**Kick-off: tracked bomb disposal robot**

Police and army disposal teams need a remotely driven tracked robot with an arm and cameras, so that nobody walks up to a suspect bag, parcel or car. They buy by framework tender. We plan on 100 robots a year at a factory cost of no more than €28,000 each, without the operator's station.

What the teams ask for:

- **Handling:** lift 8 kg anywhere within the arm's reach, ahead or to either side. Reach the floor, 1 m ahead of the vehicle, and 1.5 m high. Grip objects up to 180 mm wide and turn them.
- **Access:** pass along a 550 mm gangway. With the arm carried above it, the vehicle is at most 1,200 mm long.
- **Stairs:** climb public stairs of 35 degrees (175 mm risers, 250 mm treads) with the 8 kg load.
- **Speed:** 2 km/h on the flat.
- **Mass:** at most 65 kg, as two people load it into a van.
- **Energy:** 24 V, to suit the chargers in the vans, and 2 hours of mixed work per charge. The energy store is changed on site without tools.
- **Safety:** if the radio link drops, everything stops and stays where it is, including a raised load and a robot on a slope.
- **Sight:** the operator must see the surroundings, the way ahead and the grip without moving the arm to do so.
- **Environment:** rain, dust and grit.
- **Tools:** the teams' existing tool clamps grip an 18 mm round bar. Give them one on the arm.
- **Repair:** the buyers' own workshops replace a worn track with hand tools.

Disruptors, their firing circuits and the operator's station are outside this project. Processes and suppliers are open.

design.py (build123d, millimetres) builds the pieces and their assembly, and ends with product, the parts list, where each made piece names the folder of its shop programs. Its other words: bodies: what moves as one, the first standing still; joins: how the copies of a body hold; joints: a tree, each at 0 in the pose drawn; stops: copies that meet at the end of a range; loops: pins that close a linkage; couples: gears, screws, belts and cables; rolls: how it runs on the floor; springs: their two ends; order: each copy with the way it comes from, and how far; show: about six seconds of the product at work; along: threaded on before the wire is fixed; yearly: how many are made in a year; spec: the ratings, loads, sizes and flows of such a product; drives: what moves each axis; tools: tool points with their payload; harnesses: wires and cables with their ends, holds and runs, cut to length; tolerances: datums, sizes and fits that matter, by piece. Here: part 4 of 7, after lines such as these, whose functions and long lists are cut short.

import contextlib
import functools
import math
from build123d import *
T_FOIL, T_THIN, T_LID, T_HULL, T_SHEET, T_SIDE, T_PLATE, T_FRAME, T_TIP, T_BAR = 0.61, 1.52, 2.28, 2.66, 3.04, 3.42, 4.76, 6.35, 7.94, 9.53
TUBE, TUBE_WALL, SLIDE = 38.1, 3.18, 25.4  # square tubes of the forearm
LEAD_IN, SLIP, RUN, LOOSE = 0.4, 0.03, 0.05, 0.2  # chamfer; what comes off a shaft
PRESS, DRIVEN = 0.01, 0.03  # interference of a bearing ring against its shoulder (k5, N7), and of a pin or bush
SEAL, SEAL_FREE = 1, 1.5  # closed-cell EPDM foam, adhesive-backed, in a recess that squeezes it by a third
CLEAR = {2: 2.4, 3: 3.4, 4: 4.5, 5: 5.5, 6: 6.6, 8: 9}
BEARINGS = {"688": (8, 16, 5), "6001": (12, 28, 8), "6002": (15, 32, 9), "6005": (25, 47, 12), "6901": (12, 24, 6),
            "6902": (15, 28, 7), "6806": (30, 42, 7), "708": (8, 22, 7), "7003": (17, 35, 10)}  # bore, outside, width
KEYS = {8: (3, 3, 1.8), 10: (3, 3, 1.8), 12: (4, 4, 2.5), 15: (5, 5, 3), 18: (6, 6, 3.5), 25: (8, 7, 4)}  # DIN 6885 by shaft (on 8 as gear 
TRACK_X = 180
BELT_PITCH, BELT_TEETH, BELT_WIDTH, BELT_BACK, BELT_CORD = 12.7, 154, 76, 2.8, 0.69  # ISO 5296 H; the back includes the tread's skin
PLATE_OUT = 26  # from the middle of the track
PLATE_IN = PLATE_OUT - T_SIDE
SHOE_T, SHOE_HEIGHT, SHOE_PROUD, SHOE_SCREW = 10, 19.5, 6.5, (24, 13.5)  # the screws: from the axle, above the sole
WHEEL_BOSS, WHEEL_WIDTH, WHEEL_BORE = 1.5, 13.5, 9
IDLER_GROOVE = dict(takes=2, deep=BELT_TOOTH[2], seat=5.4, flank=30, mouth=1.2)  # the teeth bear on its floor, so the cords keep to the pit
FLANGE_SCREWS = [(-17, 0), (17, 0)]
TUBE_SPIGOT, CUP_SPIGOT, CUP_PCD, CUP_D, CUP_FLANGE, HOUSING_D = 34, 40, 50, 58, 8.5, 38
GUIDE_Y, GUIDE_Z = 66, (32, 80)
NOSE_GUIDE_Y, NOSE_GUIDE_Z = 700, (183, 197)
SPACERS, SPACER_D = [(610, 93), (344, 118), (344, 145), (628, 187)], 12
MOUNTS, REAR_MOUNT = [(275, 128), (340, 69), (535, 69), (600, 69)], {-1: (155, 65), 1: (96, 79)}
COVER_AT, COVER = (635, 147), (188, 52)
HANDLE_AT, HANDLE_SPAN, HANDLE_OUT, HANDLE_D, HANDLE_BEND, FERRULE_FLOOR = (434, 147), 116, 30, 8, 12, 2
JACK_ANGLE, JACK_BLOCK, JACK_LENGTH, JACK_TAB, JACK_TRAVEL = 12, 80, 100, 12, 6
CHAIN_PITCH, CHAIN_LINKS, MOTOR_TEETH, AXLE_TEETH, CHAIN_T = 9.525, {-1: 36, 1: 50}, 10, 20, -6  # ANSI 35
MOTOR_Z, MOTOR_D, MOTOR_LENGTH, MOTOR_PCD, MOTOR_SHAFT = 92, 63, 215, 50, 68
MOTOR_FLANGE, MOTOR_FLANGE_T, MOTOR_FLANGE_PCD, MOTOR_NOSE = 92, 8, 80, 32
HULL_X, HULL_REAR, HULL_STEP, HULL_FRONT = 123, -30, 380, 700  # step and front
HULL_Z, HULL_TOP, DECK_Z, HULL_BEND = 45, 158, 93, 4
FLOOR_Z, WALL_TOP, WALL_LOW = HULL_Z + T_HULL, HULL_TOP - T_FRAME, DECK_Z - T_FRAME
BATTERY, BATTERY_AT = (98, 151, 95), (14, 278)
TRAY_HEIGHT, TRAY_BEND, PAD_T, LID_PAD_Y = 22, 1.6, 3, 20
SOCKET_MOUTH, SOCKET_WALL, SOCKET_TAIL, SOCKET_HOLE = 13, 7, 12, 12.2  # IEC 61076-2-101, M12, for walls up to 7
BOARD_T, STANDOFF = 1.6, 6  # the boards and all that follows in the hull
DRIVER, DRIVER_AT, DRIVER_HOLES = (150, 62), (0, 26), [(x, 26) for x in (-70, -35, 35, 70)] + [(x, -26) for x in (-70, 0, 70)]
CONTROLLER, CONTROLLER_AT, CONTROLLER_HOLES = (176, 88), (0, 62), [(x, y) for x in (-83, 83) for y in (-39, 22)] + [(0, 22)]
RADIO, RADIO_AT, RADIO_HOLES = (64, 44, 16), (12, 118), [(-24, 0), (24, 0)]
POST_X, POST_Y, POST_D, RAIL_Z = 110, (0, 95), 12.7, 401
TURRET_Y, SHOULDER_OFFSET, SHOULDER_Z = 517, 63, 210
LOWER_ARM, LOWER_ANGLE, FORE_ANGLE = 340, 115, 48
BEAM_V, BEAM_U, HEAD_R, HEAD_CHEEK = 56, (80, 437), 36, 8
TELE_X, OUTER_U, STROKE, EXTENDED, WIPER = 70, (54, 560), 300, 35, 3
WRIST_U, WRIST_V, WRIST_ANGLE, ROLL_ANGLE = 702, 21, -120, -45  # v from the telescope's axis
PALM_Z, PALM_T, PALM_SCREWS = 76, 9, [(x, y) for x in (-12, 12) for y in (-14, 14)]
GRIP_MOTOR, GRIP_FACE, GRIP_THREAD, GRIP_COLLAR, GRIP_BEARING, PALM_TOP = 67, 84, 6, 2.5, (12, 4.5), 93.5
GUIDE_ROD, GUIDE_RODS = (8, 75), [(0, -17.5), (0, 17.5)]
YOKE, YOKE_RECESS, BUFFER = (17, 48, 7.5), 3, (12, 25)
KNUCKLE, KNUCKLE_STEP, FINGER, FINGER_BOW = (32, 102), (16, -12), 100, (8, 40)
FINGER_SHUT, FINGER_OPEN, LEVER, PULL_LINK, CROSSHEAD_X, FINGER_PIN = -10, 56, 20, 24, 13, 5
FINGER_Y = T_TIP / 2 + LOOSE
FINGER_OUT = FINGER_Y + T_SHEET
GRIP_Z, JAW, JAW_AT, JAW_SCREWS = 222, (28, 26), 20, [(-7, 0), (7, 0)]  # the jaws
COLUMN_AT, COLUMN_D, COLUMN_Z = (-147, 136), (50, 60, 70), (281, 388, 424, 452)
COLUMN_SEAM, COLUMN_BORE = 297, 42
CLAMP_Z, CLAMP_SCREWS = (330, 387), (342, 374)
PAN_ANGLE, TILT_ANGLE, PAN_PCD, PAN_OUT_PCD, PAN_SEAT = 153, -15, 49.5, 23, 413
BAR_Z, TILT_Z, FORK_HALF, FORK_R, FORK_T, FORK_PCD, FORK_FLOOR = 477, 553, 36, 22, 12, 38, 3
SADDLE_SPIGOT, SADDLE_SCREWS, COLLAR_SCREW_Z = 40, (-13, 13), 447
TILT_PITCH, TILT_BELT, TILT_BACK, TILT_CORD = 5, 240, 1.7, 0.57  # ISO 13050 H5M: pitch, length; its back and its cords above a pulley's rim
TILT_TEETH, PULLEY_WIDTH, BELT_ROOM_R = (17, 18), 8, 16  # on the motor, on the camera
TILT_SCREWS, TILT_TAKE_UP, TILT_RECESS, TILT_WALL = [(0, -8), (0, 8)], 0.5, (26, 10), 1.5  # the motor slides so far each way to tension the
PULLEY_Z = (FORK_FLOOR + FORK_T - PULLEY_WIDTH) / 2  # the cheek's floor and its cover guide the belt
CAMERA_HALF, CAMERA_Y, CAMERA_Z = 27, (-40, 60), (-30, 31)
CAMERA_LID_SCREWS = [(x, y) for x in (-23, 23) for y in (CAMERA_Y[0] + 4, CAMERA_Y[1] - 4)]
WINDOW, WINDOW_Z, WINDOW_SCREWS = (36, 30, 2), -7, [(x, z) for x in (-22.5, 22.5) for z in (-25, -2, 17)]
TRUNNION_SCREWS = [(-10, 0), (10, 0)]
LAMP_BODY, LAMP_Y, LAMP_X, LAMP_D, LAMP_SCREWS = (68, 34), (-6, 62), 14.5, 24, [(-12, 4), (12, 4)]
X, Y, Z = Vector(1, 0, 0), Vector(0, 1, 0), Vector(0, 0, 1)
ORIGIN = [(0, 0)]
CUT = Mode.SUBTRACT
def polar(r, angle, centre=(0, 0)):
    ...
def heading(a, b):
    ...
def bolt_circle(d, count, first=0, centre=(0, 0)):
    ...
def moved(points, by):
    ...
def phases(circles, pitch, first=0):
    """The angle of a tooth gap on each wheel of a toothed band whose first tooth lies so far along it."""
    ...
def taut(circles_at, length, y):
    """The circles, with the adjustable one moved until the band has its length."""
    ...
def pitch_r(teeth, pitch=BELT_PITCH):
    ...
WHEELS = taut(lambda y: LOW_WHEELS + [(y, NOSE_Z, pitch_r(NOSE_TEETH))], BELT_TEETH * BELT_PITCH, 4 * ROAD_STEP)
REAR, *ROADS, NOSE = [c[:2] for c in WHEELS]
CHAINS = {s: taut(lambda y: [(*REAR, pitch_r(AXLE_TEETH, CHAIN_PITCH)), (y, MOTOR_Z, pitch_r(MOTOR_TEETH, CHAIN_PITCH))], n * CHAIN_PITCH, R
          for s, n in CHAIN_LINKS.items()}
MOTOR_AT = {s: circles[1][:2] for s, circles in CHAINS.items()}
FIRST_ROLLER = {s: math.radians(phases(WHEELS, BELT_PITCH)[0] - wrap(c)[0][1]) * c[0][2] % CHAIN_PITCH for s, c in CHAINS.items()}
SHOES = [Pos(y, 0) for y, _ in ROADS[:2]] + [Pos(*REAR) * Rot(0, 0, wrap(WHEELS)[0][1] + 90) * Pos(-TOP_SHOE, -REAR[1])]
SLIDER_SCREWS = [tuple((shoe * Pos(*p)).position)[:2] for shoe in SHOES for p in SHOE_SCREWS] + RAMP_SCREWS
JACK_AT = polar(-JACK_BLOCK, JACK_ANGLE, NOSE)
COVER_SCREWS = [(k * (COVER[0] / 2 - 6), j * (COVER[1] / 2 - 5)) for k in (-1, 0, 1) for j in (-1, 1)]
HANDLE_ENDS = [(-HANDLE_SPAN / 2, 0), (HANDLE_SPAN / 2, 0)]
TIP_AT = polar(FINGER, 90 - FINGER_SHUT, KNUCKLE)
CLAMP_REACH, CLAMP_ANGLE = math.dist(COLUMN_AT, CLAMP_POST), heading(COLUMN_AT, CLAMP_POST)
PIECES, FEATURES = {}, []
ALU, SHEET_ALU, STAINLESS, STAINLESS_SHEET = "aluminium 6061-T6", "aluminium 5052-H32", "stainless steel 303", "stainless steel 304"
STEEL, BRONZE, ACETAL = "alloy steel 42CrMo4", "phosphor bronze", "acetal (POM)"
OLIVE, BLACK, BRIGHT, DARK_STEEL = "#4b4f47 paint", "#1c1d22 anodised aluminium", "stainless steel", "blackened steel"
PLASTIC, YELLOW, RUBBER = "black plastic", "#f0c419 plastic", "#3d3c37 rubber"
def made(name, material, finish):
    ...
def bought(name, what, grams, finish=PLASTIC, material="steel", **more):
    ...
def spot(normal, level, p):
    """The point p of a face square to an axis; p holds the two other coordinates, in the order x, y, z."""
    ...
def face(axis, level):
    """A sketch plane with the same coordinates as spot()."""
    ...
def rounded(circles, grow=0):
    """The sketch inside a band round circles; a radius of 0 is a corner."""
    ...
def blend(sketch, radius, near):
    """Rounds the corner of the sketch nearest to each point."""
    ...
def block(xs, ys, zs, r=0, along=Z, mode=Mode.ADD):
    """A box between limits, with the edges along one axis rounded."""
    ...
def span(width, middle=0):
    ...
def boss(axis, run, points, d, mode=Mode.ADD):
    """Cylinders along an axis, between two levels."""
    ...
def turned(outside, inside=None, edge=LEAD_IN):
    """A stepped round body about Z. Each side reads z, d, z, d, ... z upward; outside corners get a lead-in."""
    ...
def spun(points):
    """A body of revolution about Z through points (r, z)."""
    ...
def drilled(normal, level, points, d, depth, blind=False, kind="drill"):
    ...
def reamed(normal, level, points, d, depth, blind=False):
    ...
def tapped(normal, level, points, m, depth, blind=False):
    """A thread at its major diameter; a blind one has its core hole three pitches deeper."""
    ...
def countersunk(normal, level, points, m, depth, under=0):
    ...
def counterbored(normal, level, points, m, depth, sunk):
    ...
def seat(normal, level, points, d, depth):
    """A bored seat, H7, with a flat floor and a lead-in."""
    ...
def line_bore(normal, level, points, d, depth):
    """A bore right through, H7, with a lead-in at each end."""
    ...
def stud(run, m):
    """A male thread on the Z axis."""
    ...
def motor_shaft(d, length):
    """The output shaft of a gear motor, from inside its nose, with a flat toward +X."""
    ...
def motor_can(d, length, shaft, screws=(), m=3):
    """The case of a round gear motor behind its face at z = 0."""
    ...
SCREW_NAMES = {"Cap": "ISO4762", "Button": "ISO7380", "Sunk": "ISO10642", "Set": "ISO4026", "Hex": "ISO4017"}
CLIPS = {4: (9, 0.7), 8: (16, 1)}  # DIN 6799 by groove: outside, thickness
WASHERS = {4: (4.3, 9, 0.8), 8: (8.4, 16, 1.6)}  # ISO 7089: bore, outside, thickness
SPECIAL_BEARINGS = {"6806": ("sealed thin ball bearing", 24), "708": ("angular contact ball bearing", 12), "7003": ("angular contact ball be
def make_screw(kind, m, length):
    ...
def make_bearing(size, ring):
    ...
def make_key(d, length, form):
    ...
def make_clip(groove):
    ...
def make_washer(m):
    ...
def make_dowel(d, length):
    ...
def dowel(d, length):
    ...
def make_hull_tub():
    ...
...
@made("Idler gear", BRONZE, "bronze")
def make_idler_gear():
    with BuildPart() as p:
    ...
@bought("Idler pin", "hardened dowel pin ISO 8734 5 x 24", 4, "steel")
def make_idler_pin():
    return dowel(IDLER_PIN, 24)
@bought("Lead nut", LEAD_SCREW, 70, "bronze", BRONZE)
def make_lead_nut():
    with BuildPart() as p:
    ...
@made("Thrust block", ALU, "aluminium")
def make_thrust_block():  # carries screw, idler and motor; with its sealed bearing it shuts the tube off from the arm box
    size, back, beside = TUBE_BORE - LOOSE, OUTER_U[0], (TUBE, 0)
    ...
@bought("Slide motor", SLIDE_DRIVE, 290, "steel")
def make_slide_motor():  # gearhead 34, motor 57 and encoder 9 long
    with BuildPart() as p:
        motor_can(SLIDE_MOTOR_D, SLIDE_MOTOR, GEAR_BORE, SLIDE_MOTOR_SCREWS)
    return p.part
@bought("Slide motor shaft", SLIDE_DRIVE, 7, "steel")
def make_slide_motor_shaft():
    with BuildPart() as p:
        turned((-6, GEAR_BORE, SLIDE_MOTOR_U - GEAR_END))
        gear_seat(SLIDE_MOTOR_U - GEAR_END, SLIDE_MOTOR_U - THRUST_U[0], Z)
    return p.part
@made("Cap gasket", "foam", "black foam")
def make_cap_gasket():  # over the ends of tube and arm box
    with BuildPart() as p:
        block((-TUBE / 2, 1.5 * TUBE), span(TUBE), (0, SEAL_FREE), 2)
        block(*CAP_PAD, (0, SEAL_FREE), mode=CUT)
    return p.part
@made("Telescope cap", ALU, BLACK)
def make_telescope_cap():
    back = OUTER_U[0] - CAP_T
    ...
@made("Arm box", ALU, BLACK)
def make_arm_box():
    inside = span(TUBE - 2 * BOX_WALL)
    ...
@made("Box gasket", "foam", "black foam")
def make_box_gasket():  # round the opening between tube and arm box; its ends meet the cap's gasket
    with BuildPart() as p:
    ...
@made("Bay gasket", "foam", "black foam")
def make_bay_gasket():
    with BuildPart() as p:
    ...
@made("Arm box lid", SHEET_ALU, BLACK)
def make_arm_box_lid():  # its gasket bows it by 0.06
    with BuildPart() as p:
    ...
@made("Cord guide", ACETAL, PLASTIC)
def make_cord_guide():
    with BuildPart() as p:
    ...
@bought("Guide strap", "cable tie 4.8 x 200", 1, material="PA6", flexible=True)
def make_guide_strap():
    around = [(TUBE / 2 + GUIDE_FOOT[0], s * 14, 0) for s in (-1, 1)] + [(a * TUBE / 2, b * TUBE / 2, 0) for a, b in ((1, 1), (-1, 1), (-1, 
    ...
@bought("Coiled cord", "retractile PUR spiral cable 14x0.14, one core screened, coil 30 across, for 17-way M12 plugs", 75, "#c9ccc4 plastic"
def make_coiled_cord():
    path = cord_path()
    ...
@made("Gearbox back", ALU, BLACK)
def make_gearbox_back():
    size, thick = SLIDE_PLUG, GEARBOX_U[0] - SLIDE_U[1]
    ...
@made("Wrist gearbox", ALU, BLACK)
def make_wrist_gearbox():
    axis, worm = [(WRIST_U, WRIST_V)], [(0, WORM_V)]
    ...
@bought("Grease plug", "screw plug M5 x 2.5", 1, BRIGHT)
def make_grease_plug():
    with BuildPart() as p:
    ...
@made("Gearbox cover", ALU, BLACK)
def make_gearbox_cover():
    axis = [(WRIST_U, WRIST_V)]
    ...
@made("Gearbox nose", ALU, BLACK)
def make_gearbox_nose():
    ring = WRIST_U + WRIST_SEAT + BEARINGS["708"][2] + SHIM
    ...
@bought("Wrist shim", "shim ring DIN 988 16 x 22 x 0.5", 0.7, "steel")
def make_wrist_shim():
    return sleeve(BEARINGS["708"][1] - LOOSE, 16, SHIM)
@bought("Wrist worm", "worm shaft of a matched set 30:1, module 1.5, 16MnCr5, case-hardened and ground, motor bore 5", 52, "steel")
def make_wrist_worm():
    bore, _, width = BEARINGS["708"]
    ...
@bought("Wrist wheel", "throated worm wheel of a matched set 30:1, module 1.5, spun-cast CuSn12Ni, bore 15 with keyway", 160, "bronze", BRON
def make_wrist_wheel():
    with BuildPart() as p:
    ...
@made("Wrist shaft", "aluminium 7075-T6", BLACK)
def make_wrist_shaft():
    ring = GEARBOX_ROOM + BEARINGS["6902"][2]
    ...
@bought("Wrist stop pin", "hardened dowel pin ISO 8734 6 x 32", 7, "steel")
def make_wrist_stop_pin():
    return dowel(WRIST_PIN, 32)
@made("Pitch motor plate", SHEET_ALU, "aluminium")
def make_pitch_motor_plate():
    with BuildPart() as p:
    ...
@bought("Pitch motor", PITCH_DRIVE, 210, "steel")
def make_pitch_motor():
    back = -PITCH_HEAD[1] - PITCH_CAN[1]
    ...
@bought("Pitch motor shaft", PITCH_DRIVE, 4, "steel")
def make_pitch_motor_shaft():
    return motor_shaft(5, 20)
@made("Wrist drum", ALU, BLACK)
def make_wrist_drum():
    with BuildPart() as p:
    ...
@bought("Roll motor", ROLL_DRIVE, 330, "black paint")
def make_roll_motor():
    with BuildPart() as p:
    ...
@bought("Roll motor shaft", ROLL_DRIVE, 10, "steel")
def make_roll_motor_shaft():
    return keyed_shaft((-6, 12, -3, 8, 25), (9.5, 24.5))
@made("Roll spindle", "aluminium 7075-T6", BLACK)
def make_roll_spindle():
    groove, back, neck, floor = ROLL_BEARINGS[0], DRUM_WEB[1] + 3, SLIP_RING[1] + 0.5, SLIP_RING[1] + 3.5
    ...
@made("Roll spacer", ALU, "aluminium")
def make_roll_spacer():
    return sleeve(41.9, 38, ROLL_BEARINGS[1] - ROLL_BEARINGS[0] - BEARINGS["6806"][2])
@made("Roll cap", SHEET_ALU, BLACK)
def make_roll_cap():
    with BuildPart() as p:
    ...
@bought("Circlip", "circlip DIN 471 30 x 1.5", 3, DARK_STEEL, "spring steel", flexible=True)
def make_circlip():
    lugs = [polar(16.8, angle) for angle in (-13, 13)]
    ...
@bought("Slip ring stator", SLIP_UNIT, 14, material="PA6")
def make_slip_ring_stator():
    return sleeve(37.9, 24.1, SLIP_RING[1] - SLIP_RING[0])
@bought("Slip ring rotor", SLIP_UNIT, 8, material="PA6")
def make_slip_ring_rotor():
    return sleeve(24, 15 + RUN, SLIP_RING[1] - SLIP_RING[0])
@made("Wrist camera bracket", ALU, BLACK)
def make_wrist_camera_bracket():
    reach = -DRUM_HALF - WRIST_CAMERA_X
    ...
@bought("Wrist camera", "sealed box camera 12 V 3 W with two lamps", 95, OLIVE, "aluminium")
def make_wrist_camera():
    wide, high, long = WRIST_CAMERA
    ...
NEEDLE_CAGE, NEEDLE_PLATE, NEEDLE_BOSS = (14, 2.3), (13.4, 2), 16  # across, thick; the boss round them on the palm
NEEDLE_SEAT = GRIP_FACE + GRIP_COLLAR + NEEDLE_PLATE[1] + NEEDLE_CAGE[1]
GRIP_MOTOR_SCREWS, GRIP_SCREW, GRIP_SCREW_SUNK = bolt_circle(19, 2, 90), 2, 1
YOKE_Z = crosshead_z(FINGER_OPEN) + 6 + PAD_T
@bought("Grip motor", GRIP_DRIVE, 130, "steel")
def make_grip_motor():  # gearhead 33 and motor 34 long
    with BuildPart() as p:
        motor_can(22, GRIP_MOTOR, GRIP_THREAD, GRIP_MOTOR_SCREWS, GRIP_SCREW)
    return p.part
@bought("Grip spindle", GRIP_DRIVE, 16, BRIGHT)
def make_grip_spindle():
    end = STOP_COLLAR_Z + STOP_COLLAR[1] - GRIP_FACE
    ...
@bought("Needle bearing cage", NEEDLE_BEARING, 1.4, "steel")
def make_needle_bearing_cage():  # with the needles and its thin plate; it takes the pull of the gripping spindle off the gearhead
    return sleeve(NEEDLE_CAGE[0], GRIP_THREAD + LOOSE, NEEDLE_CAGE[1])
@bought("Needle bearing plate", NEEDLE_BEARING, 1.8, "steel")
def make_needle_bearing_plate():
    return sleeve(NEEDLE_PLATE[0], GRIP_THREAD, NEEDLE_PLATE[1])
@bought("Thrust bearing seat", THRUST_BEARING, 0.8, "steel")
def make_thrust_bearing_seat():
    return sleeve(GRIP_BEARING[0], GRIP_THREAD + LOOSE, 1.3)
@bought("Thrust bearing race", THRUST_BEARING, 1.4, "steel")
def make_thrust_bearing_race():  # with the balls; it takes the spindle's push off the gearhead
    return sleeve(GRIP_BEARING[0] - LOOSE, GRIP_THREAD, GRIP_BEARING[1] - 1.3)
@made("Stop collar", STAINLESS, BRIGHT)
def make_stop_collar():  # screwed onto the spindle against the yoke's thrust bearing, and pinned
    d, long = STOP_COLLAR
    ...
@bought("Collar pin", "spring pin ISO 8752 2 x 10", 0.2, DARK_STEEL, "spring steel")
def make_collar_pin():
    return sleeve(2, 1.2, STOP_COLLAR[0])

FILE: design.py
@made("Palm", "aluminium 7075-T6", BLACK)
def make_palm():
    outer = moved([KNUCKLE], KNUCKLE_STEP)[0]
    with BuildPart() as p:
        with BuildSketch(Plane.XZ) as ribs:
            add(rounded([(22, PALM_Z, 0), (32, PALM_Z, 0), (*outer, 7), (*KNUCKLE, 7), (22, PALM_Z + PALM_T, 0)]))
            mirror(about=Plane.YZ)
            with Locations((0, PALM_Z + PALM_T / 2)):
                Rectangle(44, PALM_T)
            blend(ribs, 5, [(s * 22, PALM_Z + PALM_T) for s in (-1, 1)])
        extrude(amount=T_TIP / 2, both=True)
        block(span(52), span(50), (PALM_Z, PALM_Z + PALM_T), 16)
        reamed(Y, T_TIP / 2, [(s * x, z) for s in (-1, 1) for x, z in (KNUCKLE, outer)], FINGER_PIN, T_TIP)
        block(span(14.5), span(50), (PALM_Z, PALM_TOP))  # a bridge over the motor's nose holds the needle bearing and the guide rods
        boss(Z, (PALM_Z, PALM_TOP), ORIGIN, NEEDLE_BOSS)
        reamed(Z, PALM_TOP, GUIDE_RODS, GUIDE_ROD[0] - DRIVEN, PALM_TOP - PALM_Z)
        boss(Z, (PALM_Z, GRIP_FACE), ORIGIN, 22 + LOOSE, CUT)
        boss(Z, (PALM_Z, NEEDLE_SEAT), ORIGIN, NEEDLE_CAGE[0] + 0.1, CUT)
        drilled(Z, PALM_TOP, ORIGIN, CLEAR[GRIP_THREAD], PALM_TOP - NEEDLE_SEAT)
        counterbored(Z, PALM_TOP, GRIP_MOTOR_SCREWS, GRIP_SCREW, PALM_TOP - GRIP_FACE, GRIP_SCREW_SUNK)
        drilled(-Z, PALM_Z, PALM_SCREWS, CLEAR[4], PALM_T)
    return p.part

@made("Crosshead", BRONZE, "bronze")
def make_crosshead():
    end = CROSSHEAD_X + 5.5
    with BuildPart() as p:
        with BuildSketch() as cross:
            Rectangle(2 * end, 2 * FINGER_OUT)
            SlotOverall(YOKE[1], BUFFER[0], rotation=90)  # these wings run on the guide rods
            blend(cross, 2.5, [(a * BUFFER[0] / 2, b * FINGER_OUT) for a in (-1, 1) for b in (-1, 1)])
        extrude(amount=6, both=True)
        for s in (-1, 1):
            block(span(26, s * end), span(2 * FINGER_Y), span(12), 3.5, mode=CUT)
        line_bore(Z, 6, GUIDE_RODS, GUIDE_ROD[0] + RUN, 12)
        tapped(Z, 6, ORIGIN, GRIP_THREAD, 12)
        reamed(Y, FINGER_OUT, [(s * CROSSHEAD_X, 0) for s in (-1, 1)], FINGER_PIN, 2 * FINGER_OUT)
    return p.part


@bought("Guide rod", "hardened stainless dowel pin ISO 8734 8 x 75 C1", 29, BRIGHT, "stainless steel 420")
def make_guide_rod():  # the pair takes the moment of unequal jaws off the spindle
    return dowel(*GUIDE_ROD)


@made("Grip yoke", "aluminium 7075-T6", BLACK)
def make_grip_yoke():  # ties the guide rods' ends, and carries the open stop, which does not turn
    wide, long, high = YOKE
    with BuildPart() as p:
        block(span(wide), span(long), (0, high), 8)
        seat(-Z, 0, GUIDE_RODS, GUIDE_ROD[0], PALM_Z + GUIDE_ROD[1] - YOKE_Z)
        boss(Z, (high - YOKE_RECESS, high), ORIGIN, GRIP_BEARING[0] + 0.1, CUT)
        drilled(-Z, 0, ORIGIN, CLEAR[GRIP_THREAD], high - YOKE_RECESS)
    return p.part


@made("Grip buffer", "rubber NBR", "black rubber")
def make_grip_buffer():  # 80 Shore A; it takes the motor's run-on when the crosshead meets the yoke
    with BuildPart() as p:
        block(span(BUFFER[0]), span(BUFFER[1]), (0, PAD_T), 2)
        drilled(Z, PAD_T, ORIGIN, GRIP_THREAD + 1.5, PAD_T)
    return p.part


@made("Pull link", ALU, BLACK)
def make_pull_link():
    return link(PULL_LINK, 5, T_TIP, (FINGER_PIN, FINGER_PIN))


def finger_bar(lever):
    """A bowed bar along +Y; the driven one has a lever toward the spindle."""
    pins = [(0, 0), (0, FINGER)] + [polar(LEVER, 180 + (FINGER_SHUT + FINGER_OPEN) / 2)] * lever
    with BuildPart() as p:
        with BuildSketch():
            add(rounded([(0, 0, 7), (*FINGER_BOW, 5)]))
            add(rounded([(*FINGER_BOW, 5), (0, FINGER, 5.5)]))
            if lever:
                add(rounded([(0, 0, 7), (*pins[2], 5.5)]))
        extrude(amount=T_SHEET)
        reamed(Z, T_SHEET, pins, FINGER_PIN, T_SHEET)
    return p.part


@made("Finger bar", "aluminium 7075-T6", BLACK)
def make_finger_bar():
    return finger_bar(True)


@made("Finger link", "aluminium 7075-T6", BLACK)
def make_finger_link():
    return finger_bar(False)


@made("Fingertip", ALU, BLACK)
def make_fingertip():
    hook, bed = 1 - TIP_AT[0], PAD_T + T_SHEET - TIP_AT[0]
    with BuildPart() as p:
        with BuildSketch():
            add(rounded([(0, 0, 6.5), (*KNUCKLE_STEP, 6.5), (-1, 24, 4)]))
            Polygon((0, 0), (2.5, 26), (-1, 40), (hook + 2, 47), (hook, 47), (hook, 42), (bed, 37), (bed, 4), align=None)  # hooked end, bed for the jaw
        extrude(amount=T_TIP)
        reamed(Z, T_TIP, [(0, 0), KNUCKLE_STEP], FINGER_PIN, T_TIP)
        tapped(-X, bed, moved(JAW_SCREWS, (JAW_AT, T_TIP / 2)), 3, 6, blind=True)
    return p.part


@made("Jaw plate", "aluminium 7075-T6", BLACK)
def make_jaw_plate():
    with BuildPart() as p:
        block(span(JAW[0]), span(JAW[1]), (0, T_SHEET), 3)
        countersunk(Z, T_SHEET, JAW_SCREWS, 3, T_SHEET)
    return p.part


@made("Jaw pad", "rubber NBR", "black rubber")
def make_jaw_pad():
    with BuildPart() as p:
        block(span(JAW[0]), span(JAW[1]), (0, PAD_T), 3)
        drilled(Z, PAD_T, JAW_SCREWS, 3.5, PAD_T)  # ways for the key
    return p.part


@made("Finger pin", STAINLESS, BRIGHT)
def make_finger_pin():
    return clevis_pin(FINGER_PIN, FINGER_GRIP, 4)


# ================================================================ camera column
@made("Column", ALU, BLACK)
def make_column():
    _, z1, z2, _ = COLUMN_Z
    with BuildPart() as p:
        turned((COLUMN_SEAM, COLUMN_D[0], z1, COLUMN_D[1], z2 - 0.5), (COLUMN_SEAM, COLUMN_BORE, PAN_SEAT, 56, z2 - 0.5))
        tapped(Z, PAN_SEAT, bolt_circle(PAN_PCD, 4, 45), 3, 7, blind=True)
        tapped(X, COLUMN_D[0] / 2, [(0, z) for z in CLAMP_SCREWS], 4, 5)
        for s in (-1, 1):
            drilled(X * s, s * COLUMN_D[0] / 2, [(0, COLUMN_SEAM + 4)], CLEAR[3], 5)
    return p.part


@made("Column foot", ALU, BLACK)
def make_column_foot():
    z0, top, spigot = COLUMN_Z[0], COLUMN_SEAM + 8, COLUMN_BORE - 0.1
    with BuildPart() as p:
        turned((z0, COLUMN_D[0], COLUMN_SEAM, spigot, top), (z0, SOCKET_HOLE, z0 + SOCKET_WALL, 33, top))
        for s in (-1, 1):
            tapped(X * s, s * spigot / 2, [(0, COLUMN_SEAM + 4)], 3, 5)
    return p.part


@made("Column clamp", ALU, BLACK)
def make_column_clamp():
    back, half = CLAMP_REACH + 14, 13
    with BuildPart() as p:
        block((COLUMN_D[0] / 2 - 3, back), span(2 * half), CLAMP_Z)
        boss(Z, CLAMP_Z, ORIGIN, COLUMN_D[0], CUT)
        drilled(Z, CLAMP_Z[1], [(CLAMP_REACH, 0)], POST_D, CLAMP_Z[1] - CLAMP_Z[0])
        sunk = back - COLUMN_D[0] / 2 - 16
        counterbored(X, back, [(0, z) for z in CLAMP_SCREWS], 4, sunk + 2, sunk)
        drilled(-X, COLUMN_D[0] / 2 - 1, [(0, z) for z in CLAMP_SCREWS], CLEAR[4], 17)
        tapped(-Y, -half, [(CLAMP_REACH, sum(CLAMP_Z) / 2 + a) for a in (-6, 6)], 6, 9)
    return p.part


PAN_DRIVE, PAN_MOTOR = "hollow-shaft gear motor 24 V 5 W, 500:1, with output bearing, slip clutch and absolute magnetic angle sensor", 50


@bought("Pan motor", PAN_DRIVE, 230, "steel")
def make_pan_motor():
    with BuildPart() as p:
        turned((-PAN_MOTOR, 40, 0, 56 - RUN, 6), (-PAN_MOTOR, 11, -4, 30.1, 6))
        drilled(Z, 6, bolt_circle(PAN_PCD, 4, 45), CLEAR[3], 6)
    return p.part


@bought("Pan output", PAN_DRIVE, 50, "steel")
def make_pan_output():
    top = COLUMN_Z[2] - PAN_SEAT
    with BuildPart() as p:
        turned((-4, 30, top, 15 - SLIP, top + 2), (-4, 11, top + 2))
        tapped(Z, top, bolt_circle(PAN_OUT_PCD, 4, 45), 3, 7, blind=True)
    return p.part


@made("Pan collar", ALU, BLACK)
def make_pan_collar():
    _, _, z0, z1 = COLUMN_Z
    with BuildPart() as p:
        turned((z0, COLUMN_D[2], z1), (z0, 15, z0 + 5, SADDLE_SPIGOT, z1), 0.8)
        drilled(-Z, z0, bolt_circle(PAN_OUT_PCD, 4), CLEAR[3], 5)
        for normal in (X, -X, Y, -Y):
            tapped(normal, (normal.X + normal.Y) * COLUMN_D[2] / 2, [(0, COLLAR_SCREW_Z)], 5, 16)
    return p.part


@made("Fork saddle", ALU, BLACK)
def make_fork_saddle():
    foot = COLUMN_Z[3]
    with BuildPart() as p:
        with BuildSketch(Plane.XZ):
            Polygon((-21, foot), (21, foot), (21, BAR_Z - 5), (-21, BAR_Z - 5), align=None)
        extrude(amount=FORK_R + 2, both=True)
        with BuildSketch(face(Y, SADDLE_SPIGOT / 2)):  # the front stands out as a wedge
            Polygon((3, foot), (21, foot), (21, BAR_Z - 5), (17, BAR_Z - 5), align=None)
            mirror(about=Plane.YZ)
        extrude(amount=FORK_R, dir=Y, mode=CUT)
        boss(X, span(2 * FORK_HALF), [(0, BAR_Z)], 2 * FORK_R, CUT)
        boss(Z, (foot - 10, foot), ORIGIN, SADDLE_SPIGOT - 0.1)
        drilled(-Z, foot - 10, ORIGIN, 13, 15)
        drilled(-Z, foot - 10, [(x, 0) for x in SADDLE_SCREWS], CLEAR[4], 14)
    return p.part


@made("Fork tube", ALU, BLACK)
def make_fork_tube():
    with BuildPart() as p:
        turned((-FORK_HALF, 2 * FORK_R, FORK_HALF), (-FORK_HALF, 32, FORK_HALF))
        for s in (-1, 1):
            tapped(Z * s, s * FORK_HALF, bolt_circle(FORK_PCD, 2), 3, 8, blind=True)
        drilled(-Y, -FORK_R, ORIGIN, 13, 9)
        tapped(-Y, -FORK_R, [(0, x) for x in SADDLE_SCREWS], 4, 7)
    return p.part


FORK_LENGTH = TILT_Z - BAR_Z
FORK_SCREWS = bolt_circle(FORK_PCD, 2)
TILT_PULLEYS = taut(lambda apart: [(0, y, pitch_r(teeth, TILT_PITCH)) for y, teeth in zip((FORK_LENGTH - apart, FORK_LENGTH), TILT_TEETH)], TILT_BELT, FORK_LENGTH)
TILT_MOTOR_AT = TILT_PULLEYS[0][:2]


@made("Fork cheek", ALU, BLACK)
def make_fork_cheek():
    _, outside, width = BEARINGS["688"]
    with BuildPart() as p:
        with BuildSketch():
            add(rounded([(0, 0, FORK_R + 1), (0, FORK_LENGTH, FORK_R + 1)]))
        extrude(amount=FORK_T)
        boss(Z, (-4, 0), [(0, FORK_LENGTH)], 26)
        with BuildSketch(Plane.XY.offset(FORK_FLOOR)):  # room for the belt in one cheek, for the wires in the other
            add(rounded([(0, 0, BELT_ROOM_R), (0, FORK_LENGTH, BELT_ROOM_R)]))
        extrude(amount=FORK_T, mode=CUT)
        with BuildSketch(Plane.XY.offset(TILT_WALL)):  # the heads of the motor's screws lie under its pulley
            SlotOverall(*TILT_RECESS, rotation=90)
        extrude(amount=FORK_T, mode=CUT)
        with BuildSketch():
            with Locations(*moved(TILT_SCREWS, TILT_MOTOR_AT)):
                SlotCenterToCenter(2 * TILT_TAKE_UP, CLEAR[3], rotation=90)
        extrude(amount=TILT_WALL, mode=CUT)
        seat(-Z, -4, [(0, FORK_LENGTH)], outside - PRESS, width)
        drilled(Z, FORK_FLOOR, [(0, FORK_LENGTH)], 13, FORK_FLOOR)
        drilled(Z, TILT_WALL, ORIGIN, 7, TILT_WALL)
        drilled(Z, FORK_T, FORK_SCREWS, CLEAR[3], FORK_T)
        tapped(Z, FORK_T, moved(FORK_SCREWS, (0, FORK_LENGTH)), 3, FORK_T)
    return p.part


@bought("Grommet", "rubber grommet, bore 5, for a 7 hole in a 1.5 wall", 0.2, "black rubber", "rubber EPDM")
def make_grommet():
    with BuildPart() as p:
        turned((-1, 9, 0, 7, TILT_WALL, 9, TILT_WALL + 1), (-1, 5, TILT_WALL + 1), 0)
    return p.part


@made("Fork cover", SHEET_ALU, BLACK)
def make_fork_cover():
    with BuildPart() as p:
        with BuildSketch():
            add(rounded([(0, 0, FORK_R + 1), (0, FORK_LENGTH, FORK_R + 1)]))
        extrude(amount=T_LID)
        drilled(Z, T_LID, FORK_SCREWS + moved(FORK_SCREWS, (0, FORK_LENGTH)), CLEAR[3], T_LID)
    return p.part


FORK_CAP = 16


@made("Fork cap", ALU, BLACK)
def make_fork_cap():  # a blanked seat for a further camera
    with BuildPart() as p:
        turned((0, 2 * FORK_R + 2, FORK_CAP), edge=0.8)
        drilled(Z, FORK_CAP, FORK_SCREWS, CLEAR[3], FORK_CAP)
        tapped(Y, FORK_R + 1, [(0, FORK_CAP / 2)], 8, 10, blind=True)
    return p.part


@bought("Blanking plug", "blanking plug M8 with grip", 4, YELLOW, "PA6")
def make_blanking_plug():
    with BuildPart() as p:
        turned((0, 10, 8, 8, 11, 12, 28), edge=1.5)
        stud((-7, 0), 8)
    return p.part


TILT_DRIVE, TILT_MOTOR = "gear motor 24 V 5 W, 500:1, with slip clutch and potentiometer", 44


@bought("Tilt motor", TILT_DRIVE, 75, "steel")
def make_tilt_motor():
    with BuildPart() as p:
        motor_can(22, TILT_MOTOR, 5, TILT_SCREWS, 3)
    return p.part


@bought("Tilt motor shaft", TILT_DRIVE, 3, "steel")
def make_tilt_motor_shaft():
    return motor_shaft(5, FORK_T - 1.5)


def tilt_pulley(teeth, bore, key_holes=()):  # pulleys and belt are drawn without their teeth
    with BuildPart() as p:
        with BuildSketch(mode=Mode.PRIVATE) as d_bore:
            Circle((bore + SLIP) / 2)
            with Locations((bore - 0.5, 0)):
                Rectangle(bore, bore, mode=CUT)
        with BuildSketch():
            Circle(pitch_r(teeth, TILT_PITCH) - TILT_CORD)
            add(d_bore.sketch, mode=CUT)
        extrude(amount=PULLEY_WIDTH)
        if key_holes:
            drilled(Z, PULLEY_WIDTH, key_holes, 3, PULLEY_WIDTH)
    return p.part


@bought("Motor pulley", "timing pulley HTD 5M 17 teeth, D bore 5, drilled to order", 9, "aluminium", "aluminium")
def make_motor_pulley():  # a key reaches the motor's screws through it, with the belt on
    return tilt_pulley(TILT_TEETH[0], 5, TILT_SCREWS)


@bought("Tilt pulley", "timing pulley HTD 5M 18 teeth, D bore 8", 10, "aluminium", "aluminium")
def make_tilt_pulley():
    return tilt_pulley(TILT_TEETH[1], 8)


@bought("Tilt belt", "timing belt HTD 5M 240 x 8", 7, "black rubber", "rubber")
def make_tilt_belt():
    with BuildPart() as p:
        with BuildSketch():
            add(rounded(TILT_PULLEYS, TILT_BACK - TILT_CORD))
            add(rounded(TILT_PULLEYS, -TILT_CORD), mode=CUT)
        extrude(amount=PULLEY_WIDTH)
    return p.part


TRUNNION_END, CABLE_TRUNNION_END, CABLE_BORE = FORK_HALF + FORK_T - 1.5, FORK_HALF + 1.5, 6
TRUNNION_FLAT = FORK_HALF + PULLEY_Z, TRUNNION_END


@bought("Cable bush", "flanged PTFE cable liner 5.4 x 6 x 12", 0.2, "white plastic", "PTFE")
def make_cable_bush():  # it turns round the camera's 3.2 bundle, which fills 35 % of it
    end = CABLE_TRUNNION_END
    with BuildPart() as p:
        turned((CAMERA_HALF - 1, CABLE_BORE + RUN, end, 7.6, end + 0.5), (CAMERA_HALF - 1, CABLE_BORE - 0.6, end + 0.5), 0)
    return p.part


def trunnion(end, bore):
    turned((CAMERA_HALF, 28, CAMERA_HALF + 3, 10.5, FORK_HALF - 4, 8 + PRESS / 2, end), (CAMERA_HALF, bore, end))
    countersunk(Z, CAMERA_HALF + 3, TRUNNION_SCREWS, 3, 3)


@made("Cable trunnion", STAINLESS, BRIGHT)
def make_cable_trunnion():  # it ends at its bearing, and leaves the bundle 10 mm in which to bend
    with BuildPart() as p:
        trunnion(CABLE_TRUNNION_END, CABLE_BORE)
    return p.part


@made("Trunnion", STAINLESS, BRIGHT)
def make_trunnion():
    with BuildPart() as p:
        trunnion(TRUNNION_END, 0)
        block((3.5, 5), span(8), TRUNNION_FLAT, mode=CUT)
    return p.part


CAMERA_SEAL = span(2 * CAMERA_HALF - 2), (CAMERA_Y[0] + 1, CAMERA_Y[1] - 1)  # inside a lip on which the lid seats


@made("Camera gasket", "foam", "black foam")
def make_camera_gasket():
    with BuildPart() as p:
        block(*CAMERA_SEAL, (0, SEAL_FREE), 2.5)
        block(*[(low + 4, high - 4) for low, high in CAMERA_SEAL], (0, SEAL_FREE), 10, mode=CUT)
        drilled(Z, SEAL_FREE, CAMERA_LID_SCREWS, CLEAR[3], SEAL_FREE)
    return p.part


@made("Camera case", ALU, BLACK)
def make_camera_case():
    wall, front = 3.5, CAMERA_Y[1]
    with BuildPart() as p:
        block(span(2 * CAMERA_HALF), CAMERA_Y, CAMERA_Z, 2)
        block(span(2 * (CAMERA_HALF - wall)), (CAMERA_Y[0] + wall, front - 5), (CAMERA_Z[0] + 3, CAMERA_Z[1]), 10, mode=CUT)
        block(span(WINDOW[0] + 1), (front - WINDOW[2], front), span(WINDOW[1] + 1, WINDOW_Z), 4.5, Y, CUT)
        boss(Y, (front - 8, front), [(0, WINDOW_Z)], 25, CUT)
        block(*CAMERA_SEAL, (CAMERA_Z[1] - SEAL, CAMERA_Z[1]), 2.5, mode=CUT)
        tapped(Z, CAMERA_Z[1] - SEAL, CAMERA_LID_SCREWS, 3, 7, blind=True)
        tapped(Y, front, WINDOW_SCREWS, 3, 4.5, blind=True)
        countersunk(-Z, CAMERA_Z[0], [(0, 10), (0, 40)], 3, 3)
        for s in (-1, 1):
            tapped(X * s, s * CAMERA_HALF, TRUNNION_SCREWS, 3, wall)
            drilled(X * s, s * CAMERA_HALF, ORIGIN, 9, wall)
    return p.part


ZOOM_BACK = -16


@bought("Zoom camera", "zoom camera block 12 V 3 W, 10x", 130, "dark grey paint", "aluminium")
def make_zoom_camera():
    with BuildPart() as p:
        block(span(34), (ZOOM_BACK, 46), (CAMERA_Z[0] + 3, 14), 2, Y)
        boss(Y, (46, 54), [(0, WINDOW_Z)], 24)
        tapped(-Z, CAMERA_Z[0] + 3, [(0, 10), (0, 40)], 3, 6, blind=True)
    return p.part


@made("Camera window", "acrylic", "clear")
def make_camera_window():
    with BuildPart() as p:
        block(span(WINDOW[0]), span(WINDOW[1]), (0, WINDOW[2]), 4)
    return p.part


@made("Camera bezel", SHEET_ALU, BLACK)
def make_camera_bezel():
    with BuildPart() as p:
        block(span(2 * CAMERA_HALF), CAMERA_Z, (0, T_LID), 3)
        block(span(WINDOW[0] - 4), span(WINDOW[1] - 4, WINDOW_Z), (0, T_LID), 3, mode=CUT)
        drilled(Z, T_LID, WINDOW_SCREWS, CLEAR[3], T_LID)
    return p.part


LAMP_Z, LAMP_WELL, LAMP_SUNK = CAMERA_Z[1] + T_SHEET + LAMP_BODY[1] / 2, (12, 36), 7
LAMP_SEAL = span(39), (LAMP_WELL[0] - 4, LAMP_WELL[1] + 4)  # round the leads' well


@made("Lamp gasket", "foam", "black foam")
def make_lamp_gasket():
    with BuildPart() as p:
        block(*LAMP_SEAL, (0, SEAL_FREE), 8)
        block(span(30), LAMP_WELL, (0, SEAL_FREE), 6, mode=CUT)
    return p.part


@made("Camera lid", SHEET_ALU, BLACK)
def make_camera_lid():
    with BuildPart() as p:
        block(span(2 * CAMERA_HALF), CAMERA_Y, (0, T_SHEET), 2)
        countersunk(Z, T_SHEET, CAMERA_LID_SCREWS, 3, T_SHEET)
        tapped(Z, T_SHEET, LAMP_SCREWS, 3, T_SHEET)
        drilled(Z, T_SHEET, [(0, LAMP_WELL[0] + 9)], 16, T_SHEET)
    return p.part


@made("Lamp housing", ALU, BLACK)
def make_lamp_housing():
    lamps = [(s * LAMP_X, 0) for s in (-1, 1)]
    with BuildPart() as p:
        block(span(LAMP_BODY[0]), LAMP_Y, span(LAMP_BODY[1]), 14, Y)
        block(span(LAMP_BODY[0] - 8), (LAMP_Y[1] - 2, LAMP_Y[1]), span(LAMP_BODY[1] - 6), 12, Y, CUT)
        boss(Y, (LAMP_Y[1] - 20, LAMP_Y[1]), lamps, LAMP_D + 0.1, CUT)
        boss(Y, (LAMP_WELL[1] - 10, LAMP_Y[1]), lamps, 18, CUT)
        block(span(32), LAMP_WELL, (-LAMP_BODY[1] / 2, 6), 6, mode=CUT)  # the leads go down here
        block(*LAMP_SEAL, (-LAMP_BODY[1] / 2, SEAL - LAMP_BODY[1] / 2), 8, mode=CUT)
        counterbored(Z, LAMP_BODY[1] / 2, LAMP_SCREWS, 3, LAMP_BODY[1], LAMP_SUNK)
    return p.part


@bought("Lamp", "sealed LED spot lamp 12 V 2 W, 24 across", 14, "#eeeee4 plastic", "PC")
def make_lamp():
    with BuildPart() as p:
        spun([(0, 0), (LAMP_D / 2, 0), (LAMP_D / 2, 18.5), (LAMP_D / 2 - 1.5, 18.5), (3, 15), (2, 17), (0, 17)])
    return p.part


# ================================================================ places, bodies and order of assembly
AT, BODIES, JOINS, JOINTS, COUPLES, LOOPS, STOPS, BENCH = {}, {"hull": []}, [], [], [], [], [], [[]]
HERE, FLIP = Location(), Rot(180, 0, 0)
ELBOW_AT = polar(LOWER_ARM, LOWER_ANGLE, (TURRET_Y + SHOULDER_OFFSET, SHOULDER_Z))
TURRET = Pos(0, TURRET_Y, 0)
SHOULDER = TURRET * Pos(0, SHOULDER_OFFSET, SHOULDER_Z)
LOWER = SHOULDER * Rot(LOWER_ANGLE, 0, 0)
FORE = Pos(0, *ELBOW_AT) * Rot(FORE_ANGLE, 0, 0)
BEAM, TELE = FORE * Pos(0, 0, BEAM_V), FORE * Pos(TELE_X, 0, BEAM_V)
BOX = TELE * Pos(TUBE, 0, 0)
WRIST = BEAM * Pos(0, WRIST_U, WRIST_V) * Rot(WRIST_ANGLE - 90, 0, 0)
ROLL = WRIST * Rot(0, 0, ROLL_ANGLE)
COLUMN = Pos(*COLUMN_AT) * Rot(0, 0, CLAMP_ANGLE)
PAN = Pos(*COLUMN_AT) * Rot(0, 0, PAN_ANGLE)
TILT = PAN * Pos(0, 0, TILT_Z) * Rot(TILT_ANGLE, 0, 0)
SIDES = {-1: "left", 1: "right"}


def point(frame, *p):
    return [round(v, 4) for v in (frame * Pos(*p)).position]


def way(frame, direction=Z):
    return [round(v, 7) for v in (frame * Pos(direction)).position - frame.position]


def on(normal, level, p=(0, 0), frame=HERE):
    """A place on a face, with Z out of it; on a side face X points forward."""
    return frame * Location(Plane(spot(normal, level, p), x_dir=Y if normal.X else X, z_dir=normal))


def each(normal, level, points, frame=HERE):
    return [on(normal, level, p, frame) for p in points]


def copy_of(name, body, place):
    AT.setdefault(name, []).append(place)
    BODIES.setdefault(body, []).append(f"{name}-{len(AT[name])}")
    return BODIES[body][-1]


def step(copies, comes, travel, **more):
    BENCH[-1].append({"put": copies, **({} if "in_place" in more or "path" in more or not BENCH[-1] else {"from": list(comes), "travel": travel}), **more})


def put(make, body, *places, comes=None, travel=150, join=None, **more):
    """Fits copies of a piece, from their own +Z unless comes says otherwise, and gives the last one's name."""
    copies = [copy_of(getattr(make, "name", make), body, place) for place in places]
    step(copies, comes or way(places[0]), travel, **more)
    JOINS.extend([name, *join] for name in copies if join)
    return copies[-1]


@contextlib.contextmanager
def group(name, comes=Z, travel=300, **more):
    """What is built aside and then fitted as one."""
    BENCH.append([])
    yield
    steps = BENCH.pop()
    BENCH[0].append({"group": name, "steps": steps})
    step(["@" + name], comes, travel, **more)

def standard(name, make, *sizes, **entry):
    PIECES.setdefault(name, (entry, functools.partial(make, *sizes)))
    return name


def screws(kind, m, length, body, *places, through=2):
    size = f"M{m}x{length}"
    return put(standard(f"{kind} screw {size}", make_screw, kind, m, length, bought=f"{SCREW_NAMES[kind]} {size}", finish=BRIGHT), body, *places, travel=length + through)


def washered(kind, m, length, body, *places):
    """Screws, each on a washer."""
    put(standard(f"Washer M{m}", make_washer, m, bought=f"ISO7089 M{m}", finish=BRIGHT), body, *places, travel=length)
    screws(kind, m, length, body, *[place * Pos(0, 0, WASHERS[m][2]) for place in places])


def dowels(d, length, body, tight_in, *places):
    """Dowel pins, pressed into one piece; they slide into the others."""
    put(standard(f"Dowel {d}x{length}", make_dowel, d, length, bought=f"ISO2338 {d}x{length}", finish=BRIGHT), body, *places, travel=length + 2, join=(tight_in, "press"))


def unit(fixed, moving, comes=None, travel=150, **more):
    """Fits the two parts, each (piece, body, place), of a bought unit in one step."""
    copies = [copy_of(getattr(make, "name", make), body, place) for make, body, place in (fixed, moving)]
    step(copies, comes or way(fixed[2], -Z), travel, **more)
    return copies


def bearing(size, housing, shaft, place, comes=None, travel=120):
    what, grams = SPECIAL_BEARINGS.get(size, (None, 0))
    rings = []
    for ring, body, share in (("outer", housing, 0.75), ("inner", shaft, 0.25)):
        special = dict(bought=f"{what} {size}, " + " x ".join(map(str, BEARINGS[size])), grams=grams * share, material="steel", finish="steel")
        rings.append((standard(f"Bearing {size} {ring}", make_bearing, size, ring, **(special if what else dict(bought=f"BEARING {size}"))), body, place))
    return unit(*rings, comes or way(place), travel)


def key(d, z, length, body, shaft, place, form="A"):
    wide, high, deep = KEYS[d]
    size = f"{wide}x{high}x{length}"
    name = standard(f"Key {size}", make_key, d, length, form, bought=f"parallel key DIN 6885 {form} {size}", material="steel", finish="steel", grams=round(wide * high * length * 0.007, 1))
    put(name, body, place * Pos(d / 2 - deep, 0, z), comes=way(place, X), travel=high + 1, join=(shaft, "press"))


def clip(groove, body, place):
    return put(standard(f"Clip {groove}", make_clip, groove, bought=f"DIN6799 {groove}", finish=BRIGHT), body, place, comes=way(place, -X), travel=groove + 3)


def pin(make, grip, groove, body, place):
    put(make, body, place, travel=grip + 10)
    clip(groove, body, place * Pos(0, 0, -grip / 2 - CLIPS[groove][1] - 0.05))


def joint(name, parent, child, frame, axis=X, limits=None, kind="hinge", **more):
    JOINTS.append({"name": name, "type": kind, "on": parent, "moves": child, "at": point(frame), "axis": way(frame, axis), **({"range": list(limits)} if limits else {}), **more})


def worm_couple(name, gear, worm, worm_at, wheel, wheel_at, axis):
    """The worm follows its joint; its X points at the wheel."""
    sense = Vector(way(worm_at)).dot(Vector(axis).cross(Vector(way(worm_at, X))))
    COUPLES.append({"follows": f"{name} worm", "drive": name, "ratio": round(sense) * gear["teeth"], "between": [worm, wheel]})


def build_hull():
    """TIG-welded in a jig, then coated."""
    tub = put(make_hull_tub, "hull", HERE)
    for s in SIDES:
        put(make_clinch_nut, "hull", *each(X * -s, s * (HULL_X - T_HULL), bolt_circle(MOTOR_FLANGE_PCD, 4, 45, MOTOR_AT[s])), travel=10, join=(tub, "press"))
    put(make_battery_tray, "hull", on(Z, FLOOR_Z, BATTERY_AT), join=(tub, "weld"))
    put(make_rear_panel, "hull", on(-Y, HULL_REAR + T_FRAME), join=(tub, "weld"))
    put(make_front_panel, "hull", on(-Y, HULL_FRONT), comes=Y, join=(tub, "weld"))
    put(make_step_panel, "hull", on(-Y, HULL_STEP), comes=Z, join=(tub, "weld"))
    put(make_front_deck, "hull", on(Z, WALL_LOW), join=(tub, "weld"))
    put(make_top_deck, "hull", on(Z, WALL_TOP), join=(tub, "weld"))
    JOINS.extend([f"{a} deck-1", f"{b} panel-1", "weld"] for a, b in (("Top", "Rear"), ("Top", "Step"), ("Front", "Step"), ("Front", "Front")))
    for s in SIDES:
        put(make_track_mount, "hull", *each(X * s, s * HULL_X, [*MOUNTS, REAR_MOUNT[s]]), join=(tub, "weld"))
    for length, level, points, sheet in ((10, HULL_Z, moved(DRIVER_HOLES, DRIVER_AT), tub), (12, WALL_TOP, moved(CONTROLLER_HOLES, CONTROLLER_AT), "Top deck-1")):
        put(standard(f"Standoff M3x{length}", make_standoff, length, bought=f"STANDOFF M3x{length}"), "hull", *each(Z, level, points), comes=-Z, travel=15, join=(sheet, "press"))


def build_track_motor(s):
    body, face_at = f"{SIDES[s]} motor", on(X * s, s * HULL_X, MOTOR_AT[s])
    shaft_at = face_at * Rot(0, 0, s * phases(CHAINS[s], CHAIN_PITCH, FIRST_ROLLER[s])[1])
    with group(body, X * s):
        flange = put(make_motor_flange, "hull", face_at)
        put(make_lip_seal, "hull", face_at * Pos(0, 0, MOTOR_NOSE_END - 13), join=(flange, "press"))
        outer, inner = bearing("6901", "hull", body, face_at * Pos(0, 0, MOTOR_NOSE_END - BEARINGS["6901"][2]))
        _, shaft = unit((make_track_motor, "hull", face_at), (make_track_motor_shaft, body, shaft_at))
        JOINS.extend([[outer, flange, "press"], [inner, shaft, "glue"]])  # medium-strength retaining compound
        screws("Sunk", 5, 16, "hull", *each(Z, MOTOR_FLANGE_T, bolt_circle(MOTOR_PCD, 4), face_at))
        key(12, TRACK_X - HULL_X, SPROCKET_KEY[1], body, shaft, shaft_at)
    screws("Sunk", 4, 14, "hull", *each(Z, MOTOR_FLANGE_T, bolt_circle(MOTOR_FLANGE_PCD, 4, 45), face_at))
    joint(body, "hull", body, Pos(s * HULL_X, *MOTOR_AT[s]))
    return shaft_at


def build_track(s):
    side, middle, out = SIDES[s], Pos(s * TRACK_X, 0, 0), X * s
    motor_shaft_at = build_track_motor(s)
    names = [f"{side} track", *(f"{side} road wheel {k}" for k in (1, 2, 3)), f"{side} nose wheel"]
    kinds = [(make_drive_wheel, make_drive_flange)] + [(make_road_wheel, make_road_flange)] * 3 + [(make_nose_wheel, make_nose_flange)]
    turns = phases(WHEELS, BELT_PITCH)[:1] + phases(WHEELS, BELT_PITCH, (IDLER_GROOVE["takes"] - 1) * BELT_PITCH / 2)[1:]
    hubs = [middle * Pos(0, *c[:2]) * Rot(turn, 0, 0) for c, turn in zip(WHEELS, turns)]
    drive, shaft_at = names[0], on(out, 0, frame=hubs[0])

    def plate_face(t, level, points):
        return each(X * t, t * level, points, middle)

    def plate(make, t):
        put(make, "hull", on(X, t * (PLATE_IN + T_SIDE / 2) - T_SIDE / 2, frame=middle))
        shoe_x = t * (PLATE_IN - SHOE_T / 2) - SHOE_T / 2
        put(make_belt_shoe, "hull", *[on(X, shoe_x, frame=middle) * shoe for shoe in SHOES], comes=X * -t)
        put(make_ramp_rail, "hull", on(X, shoe_x, frame=middle), comes=X * -t)
        screws("Button", 4, 14, "hull", *plate_face(-t, SHOE_T - PLATE_IN, SLIDER_SCREWS))

    def cup_screws(t):
        screws("Sunk", 3, 10, "hull", *plate_face(t, PLATE_OUT, bolt_circle(CUP_PCD, 3, 0, REAR)))

    def pressed_bearing(size, t, body, hub, housing):
        """Presses a bearing into its housing, and gives its inner ring."""
        outer, inner = bearing(size, "hull", body, on(X * t, t * (PLATE_OUT - BEARINGS[size][2]), frame=hub))
        JOINS.append([outer, housing, "press"])
        return inner

    def fit_sprocket(make, body, place, teeth, screw):
        wheel = put(make, body, place)
        screws("Set", 5, screw, body, on(-X, -SPROCKET_BORE[teeth] / 2 - screw, (0, SPROCKET_SCREW), place))
        return wheel

    def drive_axle():
        """Pressed together on the bench, where the shaft's far end stands on the anvil."""
        with group(f"{side} drive axle", out, 120):
            shaft = put(make_drive_shaft, drive, shaft_at)
            key(18, *SPROCKET_KEY, drive, shaft, shaft_at)
            wheel = fit_sprocket(make_axle_sprocket, drive, shaft_at * Pos(0, 0, CHAIN_T), AXLE_TEETH, 8)
            for t, end_name in ((-s, "inner"), (s, "outer")):
                with group(f"{side} {end_name} cup", X * t, 60):
                    cup = put(make_bearing_cup, "hull", *plate_face(t, PLATE_IN, [REAR]))
                    JOINS.append([pressed_bearing("6002", t, drive, hubs[0], cup), shaft, "press"])
        return shaft, wheel

    def idler_axle(body, hub):
        """Tube, axle and both bearings are pressed together on the bench too."""
        with group(f"{body} axle", out, 120):
            tube = put(make_bearing_tube, "hull", on(out, 0, frame=Pos(hub.position)))
            first = pressed_bearing("6001", -s, body, hub, tube)
            axle = put(make_axle, body, on(out, 0, frame=hub))
            JOINS.extend([ring, axle, "press"] for ring in (first, pressed_bearing("6001", s, body, hub, tube)))

    def wheels(t):
        copies = []
        for body, hub, (wheel, _) in zip(names, hubs, kinds):
            if body == drive:
                key(15, s * t * WHEEL_KEY[0], WHEEL_KEY[1], body, drive_shaft, shaft_at, "B")
            copies.append(put(wheel, body, on(X * t, t * PLATE_OUT, frame=hub)))
            if body == drive:
                put(make_shaft_cap, body, on(X * t, t * (PLATE_OUT + WHEEL_WIDTH - SHAFT_CAP[1]), frame=hub))
            screws("Sunk", 5, 12, body, on(X * t, t * (PLATE_OUT + WHEEL_WIDTH), frame=hub))
        return copies

    def flanges_and_guides(t):
        for body, hub, (_, flange) in zip(names, hubs, kinds):
            place = on(X * t, t * (PLATE_OUT + WHEEL_WIDTH), frame=hub)
            put(flange, body, place)
            screws("Cap", 5, 14, body, *each(Z, T_LID, FLANGE_SCREWS, place))
        for guide, y, zs, m, length in ((make_rear_guide, GUIDE_Y, GUIDE_Z, 6, 25), (make_nose_guide, NOSE_GUIDE_Y, NOSE_GUIDE_Z, 3, 20)):
            put(guide, "hull", plate_face(t, PLATE_OUT, [(y, 0)])[0] * Rot(0, 0, 90 - 90 * t))
            screws("Cap", m, length, "hull", *plate_face(t, PLATE_OUT + WHEEL_WIDTH + 6 - m, [(y, z) for z in zs]))

    with group(f"{side} frame", out):
        plate(make_inner_plate if s < 0 else make_right_inner_plate, -s)
        put(make_plate_spacer, "hull", *plate_face(s, 0, SPACERS + [(GUIDE_Y, z) for z in GUIDE_Z]))
        screws("Cap", 6, 16, "hull", *plate_face(-s, PLATE_OUT, SPACERS))
        drive_shaft, axle_sprocket = drive_axle()
        cup_screws(-s)
        for body, hub in zip(names[1:], hubs[1:]):
            idler_axle(body, hub)
        inner_wheels = wheels(-s)
        flanges_and_guides(-s)
        jack = on(-Y, 0, frame=middle * Pos(0, *JACK_AT) * Rot(JACK_ANGLE, 0, 0))
        put(make_jack_block, "hull", jack * Pos(0, 0, -T_BAR / 2), comes=out)
        put(make_lock_nut, "hull", jack * Pos(0, 0, T_BAR / 2), comes=out)
        screws("Hex", 8, JACK_LENGTH, "hull", jack * Pos(0, 0, JACK_LENGTH + HOUSING_D / 2 - JACK_BLOCK))
    washered("Cap", 8, 20, "hull", *plate_face(s, -PLATE_IN, [*MOUNTS, REAR_MOUNT[s]]))
    motor_sprocket = fit_sprocket(make_motor_sprocket, f"{side} motor", motor_shaft_at * Pos(0, 0, TRACK_X - HULL_X + CHAIN_T), MOTOR_TEETH, 5)
    links = put(make_short_chain if s < 0 else make_long_chain, "hull", on(X, s * CHAIN_T, frame=middle), in_place="wound")
    put(make_short_chain_case if s < 0 else make_long_chain_case, "hull", on(X, 0, frame=middle), comes=out)
    with group(f"{side} outer plate", out):
        plate(make_outer_plate if s < 0 else make_right_outer_plate, s)
        put(make_handle_ferrule, "hull", *plate_face(s, PLATE_OUT, moved(HANDLE_ENDS, HANDLE_AT)))
        put(make_handle, "hull", *plate_face(s, PLATE_OUT + FERRULE_FLOOR, [HANDLE_AT]))
        screws("Cap", 5, 14, "hull", *plate_face(-s, -PLATE_IN, moved(HANDLE_ENDS, HANDLE_AT)))
    cup_screws(s)
    screws("Cap", 6, 16, "hull", *plate_face(s, PLATE_OUT, SPACERS))
    outer_wheels = wheels(s)
    with group(f"{side} belt", out, 150):
        belt = put(make_track_belt, "hull", on(X, 0, frame=middle))
        put(make_track, "hull", on(X, 0, frame=middle), in_place="poured", join=(belt, "overmould"))
    flanges_and_guides(s)
    put(make_side_cover, "hull", *plate_face(s, PLATE_OUT, [COVER_AT]), path=[[0, -12, 0], [s * 60, 0, 0]])
    screws("Button", 3, 5, "hull", *plate_face(s, PLATE_OUT + T_THIN, moved(COVER_SCREWS, COVER_AT)))
    for body, hub in zip(names, hubs):
        joint(body, "hull", body, hub)
    for driver, *idlers in (inner_wheels, outer_wheels):
        COUPLES.extend({"follows": body, "drive": drive, "between": [wheel, driver], "belt": belt} for body, wheel in zip(names[1:], idlers))
    COUPLES.append({"follows": f"{side} motor", "drive": drive, "between": [motor_sprocket, axle_sprocket], "belt": links})


SOCKETS, PLUGS, TIES = {}, {}, {}
DRIVER_Z, CONTROLLER_Z = HULL_Z + 10, WALL_TOP + 12
RADIO_PLACE = on(X, T_HULL - HULL_X, RADIO_AT)


def socket(name, body, place, wall, *way_in):
    """Pushes a wired socket through a wall from behind, without turning it, and puts its nut on."""
    seat_at = place * Pos(0, 0, SOCKET_WALL - wall)
    SOCKETS[name] = (put(make_socket, body, seat_at, path=[way(place, -Z * (SOCKET_WALL + SOCKET_MOUTH + 1)), *way_in]), seat_at)
    return put(make_socket_nut, body, place, travel=SOCKET_WALL + SOCKET_MOUTH)


def plug(name, make, body, toward=None):
    """Screws a plug onto its socket; an angled one points toward a direction."""
    place = SOCKETS[name][1]
    turn = heading((0, 0), way(place.inverse(), toward)) if toward else 0
    place = place * Pos(0, 0, PLUG_SEAT) * Rot(0, 0, turn)
    PLUGS[name] = (put(make, body, place, travel=PLUG_THREAD + 1), on(X, ELBOW_REACH, (0, ELBOW_HEIGHT), place) if toward else on(Z, PLUG_LENGTH, frame=place))


def tie_mount(name, body, place, base, **way_in):
    TIES[name] = (put(make_tie_mount, body, place, join=(base, "glue"), **way_in), place)


def fit_board(make, place, holes):
    put(make, "hull", place)
    screws("Cap", 3, 6, "hull", *each(Z, BOARD_T, holes, place))
